# Revolving tailstock centre with a chuck

**Who needs it and why**
- Lathe users who turn tube, thin bar and motor armatures. This work has no centre hole, so an ordinary live centre can't carry its far end.
- The chuck grips the far end and turns freely with the work.

**What it must hold**
- Bar from 3 to 25 mm.
- Tube held by its bore, from 20 to 50 mm.
- Rings and flanges held outside, up to 50 mm.
- At least 400 N on each gripping face, from no more than 150 N at each hand.
- Run-out of 0.05 mm or less on a 10 mm ground test bar.

**Loads and duty**
- Thrust 2,500 N. Side load 250 N at the chuck's outer end, which may move 0.05 mm under it.
- 2,500 rpm.
- 500 hours at full thrust and full speed.
- Chips and coolant splash. Chips must not reach the bearings.

**What it must fit**
- Tailstock quill with a Morse 3 socket, DIN 228: 23.825 mm at the gauge line. The inner end lies 81 mm behind that line, so that winding the quill back ejects it.
- No more than 110 mm from the gauge line to the outer end.
- Everything that turns stays inside an 80 mm circle, at every grip asked for above, to clear the tool post.
- No more than 1.8 kg, since it is held in one hand while it is seated.

**Business**
- 1,500 a year.
- Works cost up to €130, with any tools the user needs in the box.
- Made by a small tool works that can't pay for dies or moulds.

# The design

## Gripping bar, bores and flanges with one chuck

A collet covers about 1 mm of diameter, so 3 to 25 mm would take more than twenty, and none would hold a tube by its bore. Four independent jaws would hold everything, but each piece would have to be set true with a dial. I choose three stepped jaws moved together by a spiral scroll. Their inner ends grip bar and their steps grip bores. Turned round, they grip flanges.

## A chuck small enough to swing

Buying an 80 mm chuck is the obvious shortcut. It fills the 80 mm circle before a jaw moves out. A steel disc of 80 x 50 mm weighs 2.0 kg; with a quarter cut away it still leaves only 0.3 kg for housing and spindle.

So the chuck is my own, with a 57 mm body and jaws 21 mm long. On a 25 mm bar a jaw's outer end stands at 12.5 + 21 = 33.5 mm, a 67 mm circle. At the full 30 mm opening the circle is 72 mm.

## Where the bearings go

The side load tips the spindle, so the bearings want a long span. With both in front of the taper, the same span would push the chuck at least 35 mm further out, to about 132 mm from the gauge line. I put a 25 x 42 x 9 ball bearing close behind the chuck and a 12 mm needle bearing inside the shank. They are 54.5 mm apart, and the jaw tips stand 60.5 mm ahead of the ball bearing. At 250 N the ball bearing carries 250 x 115 / 54.5 = 530 N and the needles 280 N.

Stiffness sets the spindle's size. Taken as 16 mm thick over the whole span, it lets the tips move 250 x 60.5² x 54.5 / (3 x 210,000 x 3,217) = 0.025 mm. The real spindle thickens to 20 and 25 mm toward the front, and thins to 12 mm only at the needles, where it hardly bends.

Thrust needs its own bearing. The ball bearing's static rating is about 4.5 kN, and only half of that may act along the axis, which is less than 2,500 N. A 20 x 35 x 10 thrust ball bearing sits behind a collar on the spindle. A shim ring, picked by thickness, presses the two bearings against each other by 0.02 mm. This removes end play and adds an estimated 300 N.

Housing and shank are one piece. A separate shank would save bar, but would add another joint between taper and bearings.

## Turning the scroll without gears

A geared chuck key needs bevel teeth on the scroll and pinions in the body. The cost limit rules them out. The user turns a knurled ring by hand, then tightens with two 65 mm bars with 5 mm tips: one holds the body, which would otherwise spin, and the other turns the ring.

A plain bar left in its hole could strike the user when the lathe starts, so each bar carries a 25 mm spring that pushes it out when let go. The spring bears on the bar's 7 mm grip and reaches 1 mm past its tip. Pressed to 9 mm at the body's hole, it pushes with 16 x 0.65 = 10 N. As the tip leaves the hole it still gives 0.65 N, four times the bar's weight.

The spiral rib has a 4 mm pitch, so one turn changes the gripped diameter by 8 mm. Its slope is at most about 2.5 degrees. Friction of 0.1 holds up to 5.7 degrees, so the jaws stay tight without a lock. Each jaw has five teeth, and two of them drive it inward at every rated opening. The teeth are lens-shaped, so they also fit the spiral when the jaws are reversed. Jaws 1 and 3 must then change slots.

At 150 N, with the palm 11 mm from the bar's end, the ring gets 150 x 74 = 11 N m. With small work and friction of 0.12, that puts up to 11 / (3 x 0.016 x 0.16) = 1,400 N on a jaw. I size the chuck for this.

## Keeping the jaws true

A ground 16 mm pilot with 0.01 mm of play and a flat seat centre the chuck on the spindle. An M14 x 1 thread only draws it on. The work drives the chuck and the bars react against each other, so this thread sees little torque beyond bearing friction. It must be tight enough to keep the seat closed under the side load, which takes 250 x 48.5 / 4.5 = 2,700 N. The 4.5 mm is the core radius of the ring seat, 17 to 24 mm across.

Errors in body, scroll and jaws would still add up at the grip. The gripping lands are therefore ground last, in the assembled chuck, while it turns on its own bearings with the jaws loaded. Loaded jaws lean in their slots; grinding them in that state makes them parallel when they grip.

## Keeping chips out

The ball bearing is a sealed type. Ahead of it, the housing's 50 mm nose reaches 5.7 mm into a 51 mm recess in the turning scroll ring, so chips have no straight way in. A screwed plug closes the tail and takes the ejecting push.

## Cutting everything from bar

At 1,500 a year, without dies, every piece made here is cut from bar.

- **Housing and spindle** are turned, case-hardened and ground, in 20MnCr5 and 16MnCr5. Their ground faces need run-out grooves, and their threads stay soft.
- **Chuck body** is 42CrMo4 bought at 30 HRC, turned and milled. The slots are open at both ends for the cutter. No quench follows that could warp its 2.25 mm skirt.
- **Scroll ring** is the same steel, nitrided after cutting. The 2.1 mm gap between turns of the rib admits a 2 mm cutter.
- **Jaws** are milled from O1 tool steel, hardened and ground.
- **Tail plug and front ring** are turned from C45. **Bars** are turned from 42CrMo4 rod and hardened.

The three bearings, the shim ring, the scroll's circlip, the bars' springs and the hexagon key are bought.

## Order of assembly

1. Press the needle bearing into the shank and lay in the chosen shim.
2. Press the ball bearing and the thrust bearing's front washer onto the spindle, add the thrust balls and rear washer, and slide the group into the housing.
3. Tighten the M45 x 1 front ring onto the ball bearing's outer ring, to 30 N m. Screw in the tail plug.
4. Slide the jaws into the slots with matching dots. Add the scroll ring and its circlip.
5. Open the jaws, hold the spindle with a 6 mm hexagon key through the chuck, and screw the chuck on.
6. Grind the lands, wash and check run-out. Press the springs onto the bars, and pack with both bars and the hexagon key.

## Check against the brief

- **Morse 3, 81 mm behind the gauge line:** met. Taper and plug, less the part outside the quill, give 86 + 7 - 12 = 81 mm.
- **Length from the gauge line:** met, 97 mm of the 110 allowed.
- **Turning circle:** met, 67 mm on a 25 mm bar and 72 mm at 30 mm.
- **Mass:** met, 1.57 kg with the bars and the key, against 1.8 kg.
- **Grip range:** met. Bar 2 to 30 mm, bores 16 to 58 mm, flanges past 50 mm.
- **Grip of 400 N:** to be tested. The hand on the body's bar sits 66 mm from the axis, so 150 N there holds 9.9 N m. On a 25 mm bar that gives 9.9 / (3 x 0.022 x 0.15) = 1,000 N, of which friction in the guides may take nearly half.
- **Run-out:** to be tested.
- **Thrust of 2,500 N:** missed for bar held by friction alone, which slips at 3 x 1,400 x 0.15 = 630 N at best. Work must stand against a step or the chuck's face; bar under 13 mm passes through the chuck's bore and must stand on the spindle's end or, if thin, in its key socket. The thrust bearing then carries a tenth of its 29 kN static rating; the jaws' guides are to be tested. The buyer has still to be asked whether work may be set up this way.
- **500 hours:** met by rating. The thrust bearing, rated at 15.1 kN, lasts (15.1 / 2.8)³ = 157 million turns with preload, or about 1,000 hours. At 530 and 280 N the other two outlast it.
- **Movement under side load:** to be tested. The spindle's share is 0.025 mm; bearings and chuck joint add to it.
- **2,500 rpm:** to be tested. A 15 g jaw centred 22 mm out pulls outward with only 23 N.
- **Chips:** to be tested.
- **Tools in the box:** met. Both bars are packed, and so is a 6 mm hexagon key, since regreasing through the tail and taking the chuck off need one. The key counts toward the €130. The front ring needs a pin spanner, but only the works should open it, since new bearings need a newly picked shim.
- **€130:** not costed. Bars instead of gears, bought bearings, pre-toughened steel and a nitrided scroll serve it.

I accept these weak spots, except where I name a change:

- The scroll's rib is the most heavily stressed piece for its steel: an estimated 600 N/mm² at 1,400 N a jaw, still to be tested.
- At the widest grip only about 7.5 mm of guide holds each jaw. The pressure on it at full grip has to be worked out.
- In bores under about 22 mm, or under 36 mm on the outer steps, a single tooth pushes jaw 1 outward, so such work must be tightened gently. The user can't gauge that, so before release the rib's stress under one tooth at full torque must be calculated, and rib or teeth changed if it is too high.
- The jaws have no outer stop. Past 30 mm they can be wound right out, so the instructions must give that limit. A jaw could then fly out at speed, so before release the body needs a removable stop at 30 mm. This need is missed. The stop must work with the jaws either way round and, if it acts on one jaw, take about 11 / (0.022 x 0.15) = 3,300 N. Outside the jaws only 4 mm is left within the 80 mm circle, and in a slot it would cut into the guides, so its place and fixing have to be worked out.
- Chips can enter the slots, and the jaws must come out for cleaning.
- The chuck relies on the lathe's guard, and both bars must be removed before starting. One left in its hole could strike the user. Its spring pushes it out when let go, but chips could still jam it there, which is to be tested.

The model still lacks the jaw stop.

design.py (build123d, millimetres) builds the pieces and their assembly, and ends with product, the parts list, where each made piece names the folder of its shop programs. Its other words: bodies: what moves as one, the first standing still; joins: how the copies of a body hold; joints: a tree, each at 0 in the pose drawn; holds_by: the pair that keeps a setting, or hand, or load; stops: copies that meet at the end of a range; couples: gears, screws, belts and cables; order: each copy with the way it comes from, and how far; show: about six seconds of the product at work; stands: false if it is held, hung or bolted down; mounted: what a wall, door or bench holds; comes_out: pulls right out; beside: lies by the product; part_of: the larger machine; carries: the load of its use; yearly: how many are made in a year; spec: the ratings, loads, sizes and flows of such a product.

FILE: design.py
"""Revolving tailstock centre with a three-jaw scroll chuck. Every piece is built about Z, with +Z toward the work."""
from math import cos, radians, sin, sqrt, tan

from build123d import *


EDGE = 0.5  # broken edges
PLAY, SIDE_PLAY = 0.02, 0.04  # fits that centre the work, and the sides of the jaws
RELIEF_W, RELIEF_H = 2, 0.3  # run-outs for the grinding wheel
FINE, THREAD_RELIEF_H = 1, 0.75  # pitch of every thread, and the depth of its relief and chamfer
KEY_AF, KEY_DEPTH, KEY_HOLE = 6, 5, 6  # hexagon sockets and their chip room
BAR_D, BAR_L, BAR_HOLE = 5, 65, 5.1  # tightening bars, kept short to limit the torque
BAR_GRIP_D, BAR_TIP_L = 7, 24  # the grip's shoulder leaves room for the pressed spring at the deepest hole
SPRING_BORE, SPRING_WIRE, SPRING_L, SPRING_TURNS = 5.4, 0.6, 25, 9  # longer than the tip, so that it pushes the bar right out
KEY_LONG, KEY_SHORT, KEY_BEND = 90, 32, 9  # arms of the hexagon key
DOT_D, DOT_PITCH = 1.2, 2  # one, two or three dots pair each jaw with its slot

# Bought parts
BALL_BORE, BALL_OD, BALL_W, BALL_INNER, BALL_OUTER = 25, 42, 9, 30.4, 31  # 6905, sealed
THRUST_BORE, THRUST_OD, THRUST_H, THRUST_CLEAR, THRUST_BALL, THRUST_BALLS = 20, 35, 10, 21, 5.556, 13  # 51104
NEEDLE_BORE, NEEDLE_OD, NEEDLE_L, NEEDLE_D, NEEDLES, CUP_WALL = 12, 16, 10, 1.5, 22, 0.5  # HK1210
THRUST_CORNER = 0.3
SPACER_D, SPACER_BORE, SPACER_W = 35, 25, 0.5  # DIN 988 shim ring
HUB_CLIP = dict(groove=23.9, thick=1.2, back=3, lug=4.4, wide=4, gap=4.2, hole=2)  # DIN 471 25 x 1.2
BALL_SEAT, NEEDLE_SEAT = BALL_BORE + 0.006, NEEDLE_OD - 0.015  # press fits k5 and N6
CLIP_PLAY, CLIP_LAND = 0.1, 1.7  # of the groove over its circlip, and the shaft left beyond it

# Housing, z = 0 at the large end of the taper
GAUGE_D, TAPER, GAUGE_IN = 23.825, 0.0502, 81  # Morse 3 shank, DIN 228: 81 from the gauge line to the end of the tail
TAPER_L, PLUG_L = 86, 7
GAUGE_OUT = TAPER_L + PLUG_L - GAUGE_IN  # this much of the taper stands out of the quill
LARGE_D = GAUGE_D + TAPER * GAUGE_OUT
SMALL_D = LARGE_D - TAPER * TAPER_L
NECK_D, NECK_L, NECK_R = 24, 1.5, 0.8
HEAD_D, HEAD_FRONT, HEAD_CHAMFER, BACK_ANGLE = 58, 29, 1.5, 15
HEAD_BACK = NECK_L + ((HEAD_D - NECK_D) / 2 - HEAD_CHAMFER) * tan(radians(BACK_ANGLE))
SPIGOT_D, SPIGOT_END, SPIGOT_R = 50, 35.5, 0.8  # reaches into the scroll ring as a labyrinth
POCKET_D, POCKET_Z, SHOULDER_D, COLLAR_L = THRUST_OD + 1, 7, 38, 2.5  # thrust bearing's pocket, ball bearing's shoulder
SHANK_BORE, BORE_CHAMFER, NEEDLE_Z, NEEDLE_LAND = 17, 1.5, -35, 1
LEAD_IN_Z = NEEDLE_Z + NEEDLE_L + NEEDLE_LAND
LEAD_IN_END = LEAD_IN_Z + (SHANK_BORE - NEEDLE_SEAT) / 2 / tan(radians(15))
THRUST_Z = POCKET_Z + SPACER_W
COLLAR_Z = THRUST_Z + THRUST_H
SHOULDER = COLLAR_Z + COLLAR_L
RING_Z = SHOULDER + BALL_W
MOUTH_RELIEF_Z = RING_Z - 1

# Tail plug and front ring
PLUG_D, PLUG_CHAMFER = 18.5, 0.8
PLUG_THREAD, PLUG_THREAD_L, PLUG_TAP_L = 14, 17, 19  # M14 x 1
TAIL_BORE = PLUG_THREAD - FINE
RING_THREAD, RING_W, RING_BORE = 45, SPIGOT_END - RING_Z, BALL_BORE + 0.5  # M45 x 1
SPANNER_D, SPANNER_CIRCLE, SPANNER_DEPTH = 4, 35, 3

# Spindle, z = 0 where the collar bears on the thrust bearing
COLLAR_D, SEAT_Z = 28.5, 19  # the chuck seats on the end of the ball bearing's seat
REGISTER_D, REGISTER_L, REGISTER_PLAY = 16, 7, 0.01  # ground pilot that centres the chuck
NOSE_THREAD, NOSE_L = 14, 22  # M14 x 1 chuck nose
STEM_D, STEM_Z, JOURNAL_L = 16, -11.5, 12
TAIL_Z = NEEDLE_Z - NEEDLE_LAND - COLLAR_Z
CENTRE_D = 3  # 60 degree centre hole

# Chuck body and scroll ring, z = 0 where the hub seats on the spindle
CHUCK_Z = COLLAR_Z + SEAT_Z
BODY_D, BODY_BACK, FLOOR = 57, 9, 29.5  # the skirt ends at the floor of the slots
FACE, FACE_D = FLOOR + 9, 44
HUB_D, BODY_BORE, BODY_TAP_L, RECESS_D, RECESS_R = 25, 13, 24, 52.5, 2
SLOT_W, THROAT_W, LIP_Z, LIP_H = 8, 4.5, 4, 2.7  # slots, and their guide lips above the floor
SOCKET_Z, SOCKET_END = FLOOR + 5.65, 12  # blind bar sockets in the solid nose, between the slots
SLOT_DOTS = (15, 7)
HUB_CLIP_Z = CLIP_LAND + HUB_CLIP["thick"]
SCROLL_PLAY, HEAD_GAP = 0.1, 0.8  # at the circlip and at the body, and the running gap to the head
KNURL_D, LIP_W, LIP_SLOPE = 56, 0.8, 1.7
KNURL_TEETH, KNURL_ANGLE, KNURL_DEPTH = 120, 30, 0.4  # diamond knurl: a set of grooves of each hand
SCROLL_BACK = HEAD_FRONT + HEAD_GAP - CHUCK_Z
SCROLL_SHOULDER, SCROLL_WEB = BODY_BACK - SCROLL_PLAY, HUB_CLIP_Z + SCROLL_PLAY
KNURL_END = SCROLL_SHOULDER - LIP_W - LIP_SLOPE
BOSS_D, BOSS_CHAMFER, LABYRINTH_D, PLIERS_D = RECESS_D - 0.5, 1.5, SPIGOT_D + 1, 35
SCROLL_HOLES, SCROLL_HOLE_Z, SCROLL_HOLE_DEPTH = (90, 270), 3.7, 8  # bar holes

# Jaws, x = 0 at the gripping land and z = 0 at the floor of the slot
JAWS, JAW_L, JAW_W, JAW_NECK = 3, 21, SLOT_W - SIDE_PLAY, THROAT_W - 0.4
JAW_LAND, STEP_L, LOW_STEP, STEP_H, JAW_DOTS = 2, 7, 11, 4, 17
JAW_H = LOW_STEP + 2 * STEP_H
JAW_VEE = (JAW_W - JAW_LAND) / 2 / tan(radians(60))
GROOVE_Z, GROOVE_W = LIP_Z + LIP_H / 2, LIP_H + PLAY  # ground to suit the lips of the jaw's own slot
CLOSED, OPEN = JAW_LAND / 2 / tan(radians(60)), 15  # radius gripped
TRUED_R, BACK_TAPER = 4, 0.03  # lands are ground in the assembled chuck under load, so a free jaw's tip leads
TRUED_X = -sqrt(TRUED_R**2 - (JAW_LAND / 2) ** 2)
SOCKET_ANGLES = [(n + 0.5) * 360 / JAWS for n in range(JAWS)]

# Spiral and teeth: two teeth of each jaw drive it inward at every opening
PITCH, RIB_W, RIB_H, RIB_FIRST, RIB_LAST, ROOT_GAP = 4, 1.9, 2, -1, 14, 0.3
TEETH, TOOTH_T, TOOTH_W, TOOTH_R = 5, 1.95, 6, 8  # lens-shaped, so that the jaws reverse
FIRST_TOOTH = (JAW_L - (TEETH - 1 / JAWS) * PITCH) / 2  # turned round, jaw 3 has the teeth of jaw 1
TOOTH_ROOT = RIB_H + ROOT_GAP
RIB_START = CLOSED + FIRST_TOOTH + 3.5 * PITCH  # midway between two teeth of the closed first jaw
STROKE = OPEN - CLOSED
SCROLL_TURN = 360 * STROKE / PITCH

JAW_UP = 15
BARS_X, BARS_Y = -115, (45, 54)
KEY_X = -40


def polar(r, angle):
    return Vector(r * cos(radians(angle)), r * sin(radians(angle)))


def drill_point(d, angle=140):
    return d / 2 / tan(radians(angle / 2))


def spiral_arc(k):
    """Centre and radius of the rib's k-th arc. Arcs of 60 degrees about the corners of a hexagon rise one pitch a turn."""
    return polar(PITCH / 6, 60 * k + 120), RIB_START + (k + 0.5) * PITCH / 6


def spiral_point(k, angle, offset=0):
    """The point so many degrees along arc k, and so far outside the middle of the rib."""
    centre, radius = spiral_arc(k)
    return centre + polar(radius + offset, 60 * k + angle)


def tooth_places(jaw):
    """Each jaw's teeth lie a third of a pitch further out than those of the jaw before."""
    return [FIRST_TOOTH + (k + (jaw - 1) / JAWS) * PITCH for k in range(TEETH)]


def dot_places(number, x, y=0):
    return [Vector(x, y + (k - (number - 1) / 2) * DOT_PITCH) for k in range(number)]


def slot_dots():
    return [place.rotate(Axis.Z, n * 360 / JAWS) for n in range(JAWS) for place in dot_places(n + 1, *SLOT_DOTS)]


def make_housing():
    centre = drill_point(2 * EDGE, 60)
    with BuildPart() as housing:
        with BuildSketch(Plane.XZ) as outside:
            Polygon((0, -TAPER_L), (SMALL_D / 2 - EDGE, -TAPER_L), ((SMALL_D + TAPER * EDGE) / 2, EDGE - TAPER_L),
                    (LARGE_D / 2, 0), (NECK_D / 2, EDGE), (NECK_D / 2, NECK_L),
                    (HEAD_D / 2 - HEAD_CHAMFER, HEAD_BACK), (HEAD_D / 2, HEAD_BACK + HEAD_CHAMFER),
                    (HEAD_D / 2, HEAD_FRONT - EDGE), (HEAD_D / 2 - EDGE, HEAD_FRONT), (SPIGOT_D / 2, HEAD_FRONT),
                    (SPIGOT_D / 2, SPIGOT_END - EDGE), (SPIGOT_D / 2 - EDGE, SPIGOT_END), (0, SPIGOT_END), align=None)
            for corner, radius in (((NECK_D / 2, NECK_L), NECK_R), ((SPIGOT_D / 2, HEAD_FRONT), SPIGOT_R)):
                fillet(outside.vertices().sort_by_distance(corner)[0], radius)
        revolve(axis=Axis.Z)
        with BuildSketch(Plane.XZ):  # plug thread, needle seat with shoulder and lead-in, thrust pocket, ball seat, ring thread
            Polygon((0, -TAPER_L), (PLUG_THREAD / 2 + EDGE, -TAPER_L), (PLUG_THREAD / 2, centre - TAPER_L),
                    (PLUG_THREAD / 2, PLUG_TAP_L - TAPER_L), (TAIL_BORE / 2, PLUG_TAP_L - TAPER_L),
                    (TAIL_BORE / 2, NEEDLE_Z), (NEEDLE_SEAT / 2, NEEDLE_Z), (NEEDLE_SEAT / 2, LEAD_IN_Z),
                    (SHANK_BORE / 2, LEAD_IN_END), (SHANK_BORE / 2, POCKET_Z - BORE_CHAMFER),
                    (SHANK_BORE / 2 + BORE_CHAMFER, POCKET_Z), (POCKET_D / 2, POCKET_Z),
                    (POCKET_D / 2, SHOULDER - (SHOULDER_D - POCKET_D) / 2), (SHOULDER_D / 2, SHOULDER),
                    (BALL_OD / 2, SHOULDER), (BALL_OD / 2, MOUTH_RELIEF_Z - EDGE),
                    (BALL_OD / 2 + EDGE, MOUTH_RELIEF_Z), (RING_THREAD / 2, MOUTH_RELIEF_Z),
                    (RING_THREAD / 2, SPIGOT_END - EDGE), (RING_THREAD / 2 + EDGE, SPIGOT_END), (0, SPIGOT_END), align=None)
            for d, z, width in ((NEEDLE_OD, NEEDLE_Z, NEEDLE_LAND), (POCKET_D, POCKET_Z, RELIEF_W), (BALL_OD, SHOULDER, RELIEF_W),
                                (RING_THREAD, MOUTH_RELIEF_Z, RELIEF_W)):
                with Locations((0, z)):
                    Rectangle(d / 2 + RELIEF_H, width, align=Align.MIN)
        revolve(axis=Axis.Z, mode=Mode.SUBTRACT)
    return housing.part


def key_socket():
    """A broached hexagon in its drilled hole, from z = 0 down. Its mouth is a 60 degree centre."""
    with BuildPart() as socket:
        with BuildSketch(Plane.XZ):
            Polygon((0, 0), (0, -KEY_HOLE - drill_point(KEY_AF)), (KEY_AF / 2, -KEY_HOLE), (KEY_AF / 2, -drill_point(2, 60)),
                    (KEY_AF / 2 + 1, 0), align=None)
        revolve(axis=Axis.Z)
        with BuildSketch():
            RegularPolygon(KEY_AF / 2, 6, major_radius=False)
        extrude(amount=-KEY_DEPTH)
    return socket.part


def make_tail_plug():
    """z = 0 where it seats on the end of the shank."""
    r, core = PLUG_THREAD / 2, PLUG_THREAD / 2 - THREAD_RELIEF_H
    with BuildPart() as plug:
        with BuildSketch(Plane.XZ):
            Polygon((0, -PLUG_L), (PLUG_D / 2 - PLUG_CHAMFER, -PLUG_L), (PLUG_D / 2, PLUG_CHAMFER - PLUG_L), (PLUG_D / 2, 0),
                    (core, 0), (core, RELIEF_W), (r, RELIEF_W), (r, PLUG_THREAD_L - THREAD_RELIEF_H), (core, PLUG_THREAD_L),
                    (0, PLUG_THREAD_L), align=None)
        revolve(axis=Axis.Z)
        with Locations(Location((0, 0, -PLUG_L), (180, 0, 0))):
            add(key_socket(), mode=Mode.SUBTRACT)
    return plug.part


def make_spindle():
    nose, core, end = NOSE_THREAD / 2, NOSE_THREAD / 2 - THREAD_RELIEF_H, SEAT_Z + NOSE_L
    journal_end, register, register_end = TAIL_Z + JOURNAL_L, (REGISTER_D - REGISTER_PLAY) / 2, SEAT_Z + REGISTER_L
    with BuildPart() as spindle:
        with BuildSketch(Plane.XZ):  # needle journal, stem, thrust seat, collar, ball seat, register, thread
            Polygon((0, TAIL_Z + drill_point(CENTRE_D, 60)), (CENTRE_D / 2, TAIL_Z), (NEEDLE_BORE / 2 - EDGE, TAIL_Z),
                    (NEEDLE_BORE / 2, TAIL_Z + 2 * EDGE), (NEEDLE_BORE / 2, journal_end),
                    (STEM_D / 2, journal_end + STEM_D - NEEDLE_BORE), (STEM_D / 2, STEM_Z),
                    (THRUST_BORE / 2, STEM_Z + (THRUST_BORE - STEM_D) / 2), (THRUST_BORE / 2, 0),
                    (COLLAR_D / 2, 0), (COLLAR_D / 2, COLLAR_L), (BALL_SEAT / 2, COLLAR_L),
                    (BALL_SEAT / 2, SEAT_Z - 2 * EDGE), (BALL_SEAT / 2 - EDGE, SEAT_Z), (register, SEAT_Z),
                    (register, register_end - EDGE), (register - EDGE, register_end), (core, register_end),
                    (core, register_end + RELIEF_W), (nose, register_end + RELIEF_W),
                    (nose, end - THREAD_RELIEF_H), (core, end), (0, end), align=None)
            for d, z in ((THRUST_BORE, -RELIEF_W), (BALL_BORE, COLLAR_L), (REGISTER_D, SEAT_Z)):
                with Locations((d / 2 - RELIEF_H, z)):
                    Rectangle(1, RELIEF_W, align=Align.MIN, mode=Mode.SUBTRACT)
        revolve(axis=Axis.Z)
        with Locations((0, 0, end)):  # holds the spindle while the chuck is screwed on or off
            add(key_socket(), mode=Mode.SUBTRACT)
    return spindle.part


def tube(outside, bore, length):
    with BuildPart() as ring:
        with BuildSketch():
            Circle(outside / 2)
            Circle(bore / 2, mode=Mode.SUBTRACT)
        extrude(amount=length)
    return ring.part


def make_spacer():
    """Picked by thickness at assembly, so that thrust and ball bearing press on each other by 0.02, about 300 N."""
    return tube(SPACER_D, SPACER_BORE, SPACER_W)


def make_front_ring():
    """z = 0 where it clamps the ball bearing's outer ring on the housing's shoulder; tightened to 30 N m."""
    r, c = RING_THREAD / 2, THREAD_RELIEF_H
    with BuildPart() as ring:
        with BuildSketch(Plane.XZ):
            Polygon((SHOULDER_D / 2, 0), (r - c, 0), (r, c), (r, RING_W - c), (r - c, RING_W), (RING_BORE / 2, RING_W),
                    (RING_BORE / 2, EDGE), (SHOULDER_D / 2 - EDGE, EDGE), align=None)
        revolve(axis=Axis.Z)
        with Locations((0, 0, RING_W)), PolarLocations(SPANNER_CIRCLE / 2, 2):
            Hole(SPANNER_D / 2, SPANNER_DEPTH)
    return ring.part


def make_chuck_body():
    hub, r, roof = (HUB_D - PLAY) / 2, BODY_D / 2, FLOOR + TOOTH_ROOT
    with BuildPart() as body:
        with BuildSketch(Plane.XZ) as half:  # hub, recess for the scroll, skirt, coned nose, bore, thread, register
            Polygon((REGISTER_D / 2 + EDGE, 0), (hub - EDGE, 0), (hub, EDGE), (hub, roof),
                    (RECESS_D / 2, roof), (RECESS_D / 2, BODY_BACK), (r - EDGE / 2, BODY_BACK),
                    (r, BODY_BACK + EDGE / 2), (r, FLOOR), (FACE_D / 2, FACE), (BODY_BORE / 2, FACE),
                    (BODY_BORE / 2, BODY_TAP_L), (NOSE_THREAD / 2, BODY_TAP_L), (NOSE_THREAD / 2, REGISTER_L + EDGE),
                    (REGISTER_D / 2, REGISTER_L + EDGE), (REGISTER_D / 2, EDGE), align=None)
            fillet([half.vertices().sort_by_distance((x, roof))[0] for x in (hub, RECESS_D / 2)], RECESS_R)
            with Locations((HUB_CLIP["groove"] / 2, CLIP_LAND)):
                Rectangle(1, HUB_CLIP["thick"] + CLIP_PLAY, align=Align.MIN, mode=Mode.SUBTRACT)
        revolve(axis=Axis.Z)
        for width, z, height in ((SLOT_W, 0, LIP_Z), (THROAT_W, LIP_Z, LIP_H), (SLOT_W, LIP_Z + LIP_H, JAW_H)):
            with Locations((0, 0, FLOOR + z)), PolarLocations(0, JAWS):
                Box(BODY_D, width, height, align=(Align.MIN, Align.CENTER, Align.MIN), mode=Mode.SUBTRACT)
        for angle in SOCKET_ANGLES:
            with Locations(Plane(polar(r, angle) + (0, 0, SOCKET_Z), z_dir=polar(1, angle))):
                Hole(BAR_HOLE / 2, r - SOCKET_END)
        with Locations((0, 0, FACE)), Locations(*slot_dots()):
            Cone(0, DOT_D / 2, DOT_D / 2, align=(Align.CENTER, Align.CENTER, Align.MAX), mode=Mode.SUBTRACT)
    return body.part


def make_scroll_ring():
    r, lip, top = KNURL_D / 2, SCROLL_SHOULDER - LIP_W, FLOOR + RIB_H
    groove_l = (KNURL_END - SCROLL_BACK) / cos(radians(KNURL_ANGLE))
    with BuildPart() as scroll:
        with BuildSketch(Plane.XZ):
            Polygon((LABYRINTH_D / 2, SCROLL_BACK), (r - EDGE, SCROLL_BACK), (r, SCROLL_BACK + EDGE), (r, KNURL_END),
                    (BODY_D / 2, lip), (BODY_D / 2, SCROLL_SHOULDER), (BOSS_D / 2, SCROLL_SHOULDER),
                    (BOSS_D / 2, top - BOSS_CHAMFER), (BOSS_D / 2 - BOSS_CHAMFER, top),
                    (HUB_D / 2, top), (HUB_D / 2, SCROLL_WEB), (PLIERS_D / 2, SCROLL_WEB), (PLIERS_D / 2, 0),
                    (LABYRINTH_D / 2, 0), align=None)
        revolve(axis=Axis.Z)
        with BuildSketch(Plane.XY.offset(FLOOR)):  # all but the spiral rib, which rises under 3 degrees, so it locks itself
            Circle(BODY_D / 2)
            with BuildLine():
                for k in range(RIB_FIRST, RIB_LAST):
                    for flank in (RIB_W / 2, -RIB_W / 2):
                        ThreePointArc(*(spiral_point(k, angle, flank) for angle in (0, 30, 60)))
                for k, way in ((RIB_FIRST, -1), (RIB_LAST, 1)):
                    CenterArc(spiral_point(k, 0), RIB_W / 2, 60 * k, 180 * way)
            make_face(mode=Mode.SUBTRACT)
        extrude(amount=RIB_H, mode=Mode.SUBTRACT)
        for angle in SCROLL_HOLES:
            with Locations(Plane(polar(r, angle) + (0, 0, SCROLL_HOLE_Z), z_dir=polar(1, angle))):
                Hole(BAR_HOLE / 2, SCROLL_HOLE_DEPTH)
        with Locations((0, 0, (SCROLL_BACK + KNURL_END) / 2)), PolarLocations(r - KNURL_DEPTH + sqrt(0.5), KNURL_TEETH):
            for hand in (1, -1):
                Box(1, 1, groove_l, rotation=(hand * KNURL_ANGLE, 0, 45), mode=Mode.SUBTRACT)
    return scroll.part


def make_jaw(number):
    w, land = JAW_W / 2, JAW_LAND / 2
    with BuildPart() as jaw:
        with BuildSketch(Plane.XY.offset(TOOTH_ROOT)) as outline:  # a gripping land at each end
            Polygon((0, -land), (JAW_VEE, -w), (JAW_L - JAW_VEE, -w), (JAW_L, -land), (JAW_L, land), (JAW_L - JAW_VEE, w),
                    (JAW_VEE, w), (0, land), align=None)
        extrude(amount=JAW_H - TOOTH_ROOT)
        for step in (1, 2):  # rounded risers, which grip inside a tube
            with BuildSketch(Plane.XY.offset(JAW_H)):
                Circle(2 * JAW_L)
                Circle(step * STEP_L, mode=Mode.SUBTRACT)
            extrude(amount=-step * STEP_H, mode=Mode.SUBTRACT)
        with BuildSketch(Plane.YZ):  # guide grooves
            with Locations((-w, GROOVE_Z), (w, GROOVE_Z)):
                Rectangle(JAW_W - JAW_NECK, GROOVE_W)
        extrude(amount=JAW_L, mode=Mode.SUBTRACT)
        for x in tooth_places(number):
            with BuildSketch(Plane.XY.offset(ROOT_GAP)):
                with Locations((x, 0)):
                    Rectangle(2 * TOOTH_T, TOOTH_W)
                for side in (-1, 1):
                    with Locations((x + side * (TOOTH_R - TOOTH_T / 2), 0)):
                        Circle(TOOTH_R, mode=Mode.INTERSECT)
                add(outline.sketch_local, mode=Mode.INTERSECT)
            extrude(amount=RIB_H)
        with Locations((TRUED_X, 0, JAW_H)):  # the hollow of the trued land
            Cone(TRUED_R + BACK_TAPER, TRUED_R, JAW_H, align=(Align.CENTER, Align.CENTER, Align.MAX), mode=Mode.SUBTRACT)
        with Locations((0, 0, LOW_STEP)), Locations(*dot_places(number, JAW_DOTS)):
            Cone(0, DOT_D / 2, DOT_D / 2, align=(Align.CENTER, Align.CENTER, Align.MAX), mode=Mode.SUBTRACT)
    return jaw.part


def make_jaw_1():
    return make_jaw(1)


def make_jaw_2():
    return make_jaw(2)


def make_jaw_3():
    return make_jaw(3)


def make_tightening_bar():
    """z = 0 at the tip. The spring grips a short seat in front of the shoulder."""
    tip, seat, grip, seat_z = BAR_D / 2, SPRING_BORE / 2, BAR_GRIP_D / 2, BAR_TIP_L - 2 * SPRING_WIRE
    with BuildPart() as bar:
        with BuildSketch(Plane.XZ):
            Polygon((0, 0), (tip - EDGE, 0), (tip, EDGE), (tip, seat_z), (seat, seat_z), (seat, BAR_TIP_L),
                    (grip - EDGE / 2, BAR_TIP_L), (grip, BAR_TIP_L + EDGE / 2), (grip, BAR_L - EDGE), (grip - EDGE, BAR_L),
                    (0, BAR_L), align=None)
        revolve(axis=Axis.Z)
    return bar.part


def make_bar_spring():
    """z = 0 at its free end."""
    height, wall = SPRING_L - 2 * SPRING_WIRE, SPRING_WIRE + 0.1
    with BuildPart() as spring:
        with BuildLine():
            coil = Helix(height / SPRING_TURNS, height, (SPRING_BORE + wall) / 2)
        with BuildSketch(Plane(coil @ 0, z_dir=coil % 0)):
            Circle(SPRING_WIRE / 2)
        sweep(is_frenet=True)
        with BuildSketch(Plane.XZ):  # the closed turns at each end, drawn as rings
            for z in (-SPRING_WIRE, height - SPRING_WIRE):
                with Locations((SPRING_BORE / 2, z)):
                    Rectangle(wall, 2 * SPRING_WIRE, align=Align.MIN)
        revolve(axis=Axis.Z)
    return Pos(0, 0, SPRING_WIRE) * spring.part


def make_hexagon_key():
    """z = 0 at the end of the long arm."""
    long, short = KEY_LONG - KEY_AF / 2, KEY_SHORT - KEY_AF / 2
    with BuildPart() as key:
        with BuildLine(Plane.XZ):
            Line((0, 0), (0, long - KEY_BEND))
            CenterArc((-KEY_BEND, long - KEY_BEND), KEY_BEND, 0, 90)
            Line((-KEY_BEND, long), (-short, long))
        with BuildSketch():
            RegularPolygon(KEY_AF / 2, 6, major_radius=False)
        sweep()
    return key.part


def make_bearing_inner_ring():
    return tube(BALL_INNER, BALL_BORE, BALL_W)


def make_bearing_outer_ring():
    return tube(BALL_OD, BALL_OUTER, BALL_W)


def thrust_washer(bore, outside):
    with BuildPart() as washer:
        add(tube(outside, bore, (THRUST_H - 0.55 * THRUST_BALL) / 2))
        fillet(washer.edges().filter_by(GeomType.CIRCLE).group_by(Axis.Z)[0], THRUST_CORNER)
        with Locations((0, 0, THRUST_H / 2 + 0.02 * THRUST_BALL - 0.02)):  # the groove that the balls run in
            Torus((THRUST_BORE + THRUST_OD) / 4, 0.52 * THRUST_BALL, mode=Mode.SUBTRACT)
    return washer.part


def make_thrust_housing_washer():
    return thrust_washer(THRUST_CLEAR, THRUST_OD)


def make_thrust_shaft_washer():
    return Location((0, 0, THRUST_H), (180, 0, 0)) * thrust_washer(THRUST_BORE, THRUST_OD - 0.2)


def make_thrust_balls():
    middle = (THRUST_BORE + THRUST_OD) / 4
    with BuildPart() as balls:
        Cylinder(middle + 0.58 * THRUST_BALL, 0.35 * THRUST_BALL)  # the cage
        Cylinder(middle - 0.58 * THRUST_BALL, THRUST_H, mode=Mode.SUBTRACT)
        with PolarLocations(middle, THRUST_BALLS):
            Sphere(THRUST_BALL / 2)
    return Pos(0, 0, THRUST_H / 2) * balls.part


def make_needle_cup():
    with BuildPart() as cup:
        Cylinder(NEEDLE_OD / 2, NEEDLE_L)
        fillet(cup.edges().filter_by(GeomType.CIRCLE), 0.8 * CUP_WALL)
        Cylinder(NEEDLE_OD / 2 - CUP_WALL, NEEDLE_L - 2 * CUP_WALL, mode=Mode.SUBTRACT)
        Cylinder(NEEDLE_BORE / 2 + 0.2 * NEEDLE_D, NEEDLE_L, mode=Mode.SUBTRACT)  # the lips keep the cage in
    return Pos(0, 0, NEEDLE_L / 2) * cup.part


def make_needle_cage():
    middle, room = (NEEDLE_BORE + NEEDLE_D) / 2, NEEDLE_L - 2 * CUP_WALL
    with BuildPart() as cage:
        Cylinder(middle + 0.25 * NEEDLE_D, room - 0.2)
        Cylinder(middle - 0.2 * NEEDLE_D, room, mode=Mode.SUBTRACT)
        with PolarLocations(middle, NEEDLES):
            Cylinder(NEEDLE_D / 2 - 0.01, room - 0.4 * NEEDLE_D - 0.6)
    return Pos(0, 0, NEEDLE_L / 2) * cage.part


def make_circlip(groove, thick, back, lug, wide, gap, hole):
    inner, across = groove / 2, (gap + wide) / 2
    down = sqrt((inner + lug - hole) ** 2 - across**2)
    with BuildPart() as clip:
        with BuildSketch() as flat:
            with Locations((0, 0.2 * back)):  # off centre: it thins toward its lugs
                Circle(inner + 0.8 * back)
            with Locations((-across, -0.6 * inner), (across, -0.6 * inner)):
                Rectangle(wide, inner + lug, align=(Align.CENTER, Align.MAX))
            Circle(inner + lug, mode=Mode.INTERSECT)
            Circle(inner, mode=Mode.SUBTRACT)
            Rectangle(gap, inner + 2 * lug, align=(Align.CENTER, Align.MAX), mode=Mode.SUBTRACT)
            fillet(flat.vertices(), 0.15 * back)
            with Locations((-across, -down), (across, -down)):
                Circle(hole / 2, mode=Mode.SUBTRACT)
        extrude(amount=thick)
    return clip.part


def at(z, angle=0):
    """A place on the axis: the work lies toward -x, and angle 0 is the way of the first jaw."""
    return Location((-z, 0, HEAD_D / 2), (0, -90, 0)) * Rot(Z=JAW_UP - 90 + angle)


def jaw_place(number):
    return at(CHUCK_Z + FLOOR, (number - 1) * 360 / JAWS) * Pos(X=CLOSED)


if __name__ == "__main__":
    bar = make_tightening_bar()
    spring = make_bar_spring()
    assembly = Compound(children=[
        at(0) * make_housing(),  # Housing-1
        at(-TAPER_L) * make_tail_plug(),  # Tail plug-1
        at(RING_Z) * make_front_ring(),  # Front ring-1
        at(COLLAR_Z) * make_spindle(),  # Spindle-1
        at(SHOULDER) * make_bearing_inner_ring(),  # Bearing inner ring-1
        at(SHOULDER) * make_bearing_outer_ring(),  # Bearing outer ring-1
        at(POCKET_Z) * make_spacer(),  # Spacer-1
        at(THRUST_Z) * make_thrust_housing_washer(),  # Thrust housing washer-1
        at(THRUST_Z) * make_thrust_balls(),  # Thrust balls-1
        at(THRUST_Z) * make_thrust_shaft_washer(),  # Thrust shaft washer-1
        at(NEEDLE_Z) * make_needle_cup(),  # Needle cup-1
        at(NEEDLE_Z) * make_needle_cage(),  # Needle cage-1
        at(CHUCK_Z) * make_chuck_body(),  # Chuck body-1
        at(CHUCK_Z) * make_scroll_ring(),  # Scroll ring-1
        at(CHUCK_Z + CLIP_LAND) * make_circlip(**HUB_CLIP),  # Hub circlip-1
        jaw_place(1) * make_jaw_1(),  # Jaw 1-1
        jaw_place(2) * make_jaw_2(),  # Jaw 2-1
        jaw_place(3) * make_jaw_3(),  # Jaw 3-1
        *[Location((BARS_X, y, BAR_GRIP_D / 2), (0, 90, 0)) * bar for y in BARS_Y],  # Tightening bar
        *[Location((BARS_X + BAR_TIP_L - SPRING_L, y, BAR_GRIP_D / 2), (0, 90, 0)) * spring for y in BARS_Y],  # Bar spring
        Location((KEY_X, BARS_Y[0], KEY_AF / 2), (0, 90, 0)) * Rot(Z=-90) * make_hexagon_key(),  # Hexagon key-1
    ])


def made(folder, material, finish, *threads):
    return {"folder": folder, "material": material, "finish": finish} | ({"threads": list(threads)} if threads else {})


def bought(name, grams, material="bearing steel 100Cr6", finish="ground steel"):
    return {"bought": name, "material": material, "finish": finish, "grams": grams}


def thread(male, d, start, end):
    return {"male": male, "d": d, "pitch": FINE, "from": [0, 0, start], "to": [0, 0, end]}


FRONT, REAR, ON_AXIS = [-1, 0, 0], [1, 0, 0], [-CHUCK_Z, 0, HEAD_D / 2]
NUMBERS = range(1, JAWS + 1)
JAW_COPIES = [f"Jaw {n}-1" for n in NUMBERS]
OUTWARD = {n: list(jaw_place(n).x_axis.direction) for n in NUMBERS}
BALL_BEARING = "sealed deep groove ball bearing 6905-2RS, 25 x 42 x 9"
THRUST_BEARING = "thrust ball bearing 51104, 20 x 35 x 10"
NEEDLE_BEARING = "drawn cup needle bearing HK1210, 12 x 16 x 10"

product = {
    "name": "Revolving centre, Morse 3, with three-jaw chuck",
    "yearly": 1500,
    "pieces": {
        "Housing": made("housing", "case-hardening steel 20MnCr5", "bright steel",  # its unground back stays black
                        thread(False, PLUG_THREAD, -TAPER_L, PLUG_TAP_L - TAPER_L),
                        thread(False, RING_THREAD, SPIGOT_END, MOUTH_RELIEF_Z + RELIEF_W)),
        "Tail plug": made("tail_plug", "steel C45", "blackened steel", thread(True, PLUG_THREAD, RELIEF_W, PLUG_THREAD_L)),
        "Front ring": made("front_ring", "steel C45", "blackened steel", thread(True, RING_THREAD, 0, RING_W)),
        "Spindle": made("spindle", "case-hardening steel 16MnCr5", "bright steel",
                        thread(True, NOSE_THREAD, SEAT_Z + REGISTER_L + RELIEF_W, SEAT_Z + NOSE_L)),
        "Chuck body": made("chuck_body", "alloy steel 42CrMo4", "bright steel",  # toughened as sold, for guides and sockets
                           thread(False, NOSE_THREAD, REGISTER_L + EDGE, BODY_TAP_L)),
        "Scroll ring": made("scroll_ring", "alloy steel 42CrMo4", "blackened steel"),
        **{f"Jaw {n}": made(f"jaw_{n}", "tool steel O1", "blackened steel") for n in NUMBERS},
        "Tightening bar": made("tightening_bar", "alloy steel 42CrMo4", "blackened steel"),
        "Bearing inner ring": bought(BALL_BEARING, 15),
        "Bearing outer ring": bought(BALL_BEARING, 27),
        "Thrust housing washer": bought(THRUST_BEARING, 14),
        "Thrust balls": bought(THRUST_BEARING, 10, "bearing steel 100Cr6 balls in a pressed steel cage", "bright steel"),
        "Thrust shaft washer": bought(THRUST_BEARING, 14),
        "Spacer": bought("shim ring 25 x 35 x 0.5, steel, DIN 988", 1.85, "steel strip, cold rolled", "steel"),
        "Needle cup": bought(NEEDLE_BEARING, 2.53, "case-hardened sheet steel", "bright steel"),
        "Needle cage": bought(NEEDLE_BEARING, 2.07, "bearing steel 100Cr6 needles in a steel cage", "bright steel"),
        "Hub circlip": bought("shaft circlip DIN 471 25 x 1.2, groove 23.9 x 1.3", 1.9, "spring steel", "blackened spring steel"),
        "Bar spring": bought("compression spring, 0.6 wire, 5.4 bore, 25 long, closed ends", 0.55, "spring steel", "bright steel"),
        "Hexagon key": bought("hexagon key 6 mm, 90 x 32", 27, "chrome vanadium steel", "blackened steel"),
    },
    "bodies": {
        "housing": ["Housing-1"],
        "chuck": ["Spindle-1", "Bearing inner ring-1", "Thrust shaft washer-1", "Chuck body-1", "Hub circlip-1",
                  "Thrust balls-1", "Needle cage-1"],  # the cages roll round at about half the spindle's speed
        "scroll": ["Scroll ring-1"],
        **{f"jaw {n}": [f"Jaw {n}-1"] for n in NUMBERS},
    },
    "joins": [
        ["Bearing inner ring-1", "Spindle-1", "press"], ["Thrust shaft washer-1", "Spindle-1", "press"],
        ["Needle cup-1", "Housing-1", "press"],
        ["Hub circlip-1", "Chuck body-1", "snap"],  # spread with pliers
        ["Bar spring-1", "Tightening bar-1", "press"], ["Bar spring-2", "Tightening bar-2", "press"],
    ],
    "joints": [
        {"name": "revolve", "type": "hinge", "on": "housing", "moves": "chuck", "at": ON_AXIS, "axis": FRONT},
        {"name": "scroll", "type": "hinge", "on": "chuck", "moves": "scroll", "at": ON_AXIS, "axis": REAR,
         "range": [0, SCROLL_TURN],  # the working range: it has no outer stop, and turns on until the jaws come out
         "holds_by": ["Scroll ring-1", "Jaw 1-1"]},  # the gripped work presses the teeth of all three jaws on the spiral
        *[{"name": f"jaw {n}", "type": "slide", "on": "chuck", "moves": f"jaw {n}", "at": list(jaw_place(n).position),
           "axis": OUTWARD[n], "range": [0, STROKE], "comes_out": True} for n in NUMBERS],
    ],
    "couples": [{"follows": f"jaw {n}", "drive": "scroll", "ratio": PITCH / 360, "between": [f"Jaw {n}-1", "Scroll ring-1"]} for n in NUMBERS],
    "stops": [{"joint": "scroll", "at": 0, "between": ["Jaw 1-1", "Jaw 2-1"]}],  # all three jaws meet
    "order": [
        {"put": ["Housing-1"]},
        {"put": ["Needle cup-1", "Needle cage-1"], "from": FRONT, "travel": 80},
        {"put": ["Spacer-1"], "from": FRONT, "travel": 40},
        {"group": "spindle", "steps": [
            {"put": ["Spindle-1"]},
            {"put": ["Bearing inner ring-1", "Bearing outer ring-1"], "from": FRONT, "travel": 50},
            {"put": ["Thrust shaft washer-1", "Thrust balls-1", "Thrust housing washer-1"], "from": REAR, "travel": 60}]},
        {"put": ["@spindle"], "from": FRONT, "travel": 90},
        {"put": ["Front ring-1"], "from": FRONT, "travel": 35},
        {"put": ["Tail plug-1"], "from": REAR, "travel": 20},
        {"group": "chuck", "steps": [
            {"put": ["Chuck body-1"]},
            *[{"put": [f"Jaw {n}-1"], "from": OUTWARD[n], "travel": 32} for n in NUMBERS],
            {"put": ["Scroll ring-1"], "from": REAR, "travel": 40},
            {"put": ["Hub circlip-1"], "from": REAR, "travel": 12}]},
        {"put": ["@chuck"], "from": FRONT, "travel": 30},  # screwed on with the jaws open, for the key that holds the spindle
        # here the jaws, tightened on a loading ring, are ground true while the chuck turns on its own bearings
        {"put": ["Tightening bar-1", "Tightening bar-2"], "from": [0, 0, 1], "travel": 65},
        {"put": ["Bar spring-1", "Bar spring-2"], "from": FRONT, "travel": 30},
        {"put": ["Hexagon key-1"], "from": [0, 0, 1], "travel": 65},
    ],
    "show": [
        {"move": {"scroll": 1080}, "seconds": 2},
        {"move": {"scroll": 450}, "seconds": 1.5},
        {"move": {"revolve": 1080}, "seconds": 3, "steady": True},
    ],
    "stands": False,
    "mounted": ["Housing-1"],
    "part_of": "lathe",
    "beside": ["Tightening bar-1", "Tightening bar-2", "Bar spring-1", "Bar spring-2", "Hexagon key-1"],
    "carries": [{"on": JAW_COPIES, "newtons": 300}],
    "spec": {
        "mates": [["Housing-1", "MT3 shank"], ["Spindle-1", "M14x1"]],
        "work": [{"drive": "scroll", "by": "hand", "out": "jaw 1", "travel": 14, "newtons": 500}],
        "loads": [{"on": "Chuck body-1", "newtons": 3000, "way": REAR}, {"joint": "scroll", "newton_metres": 11}],
        "grams": 1570,
    },
}
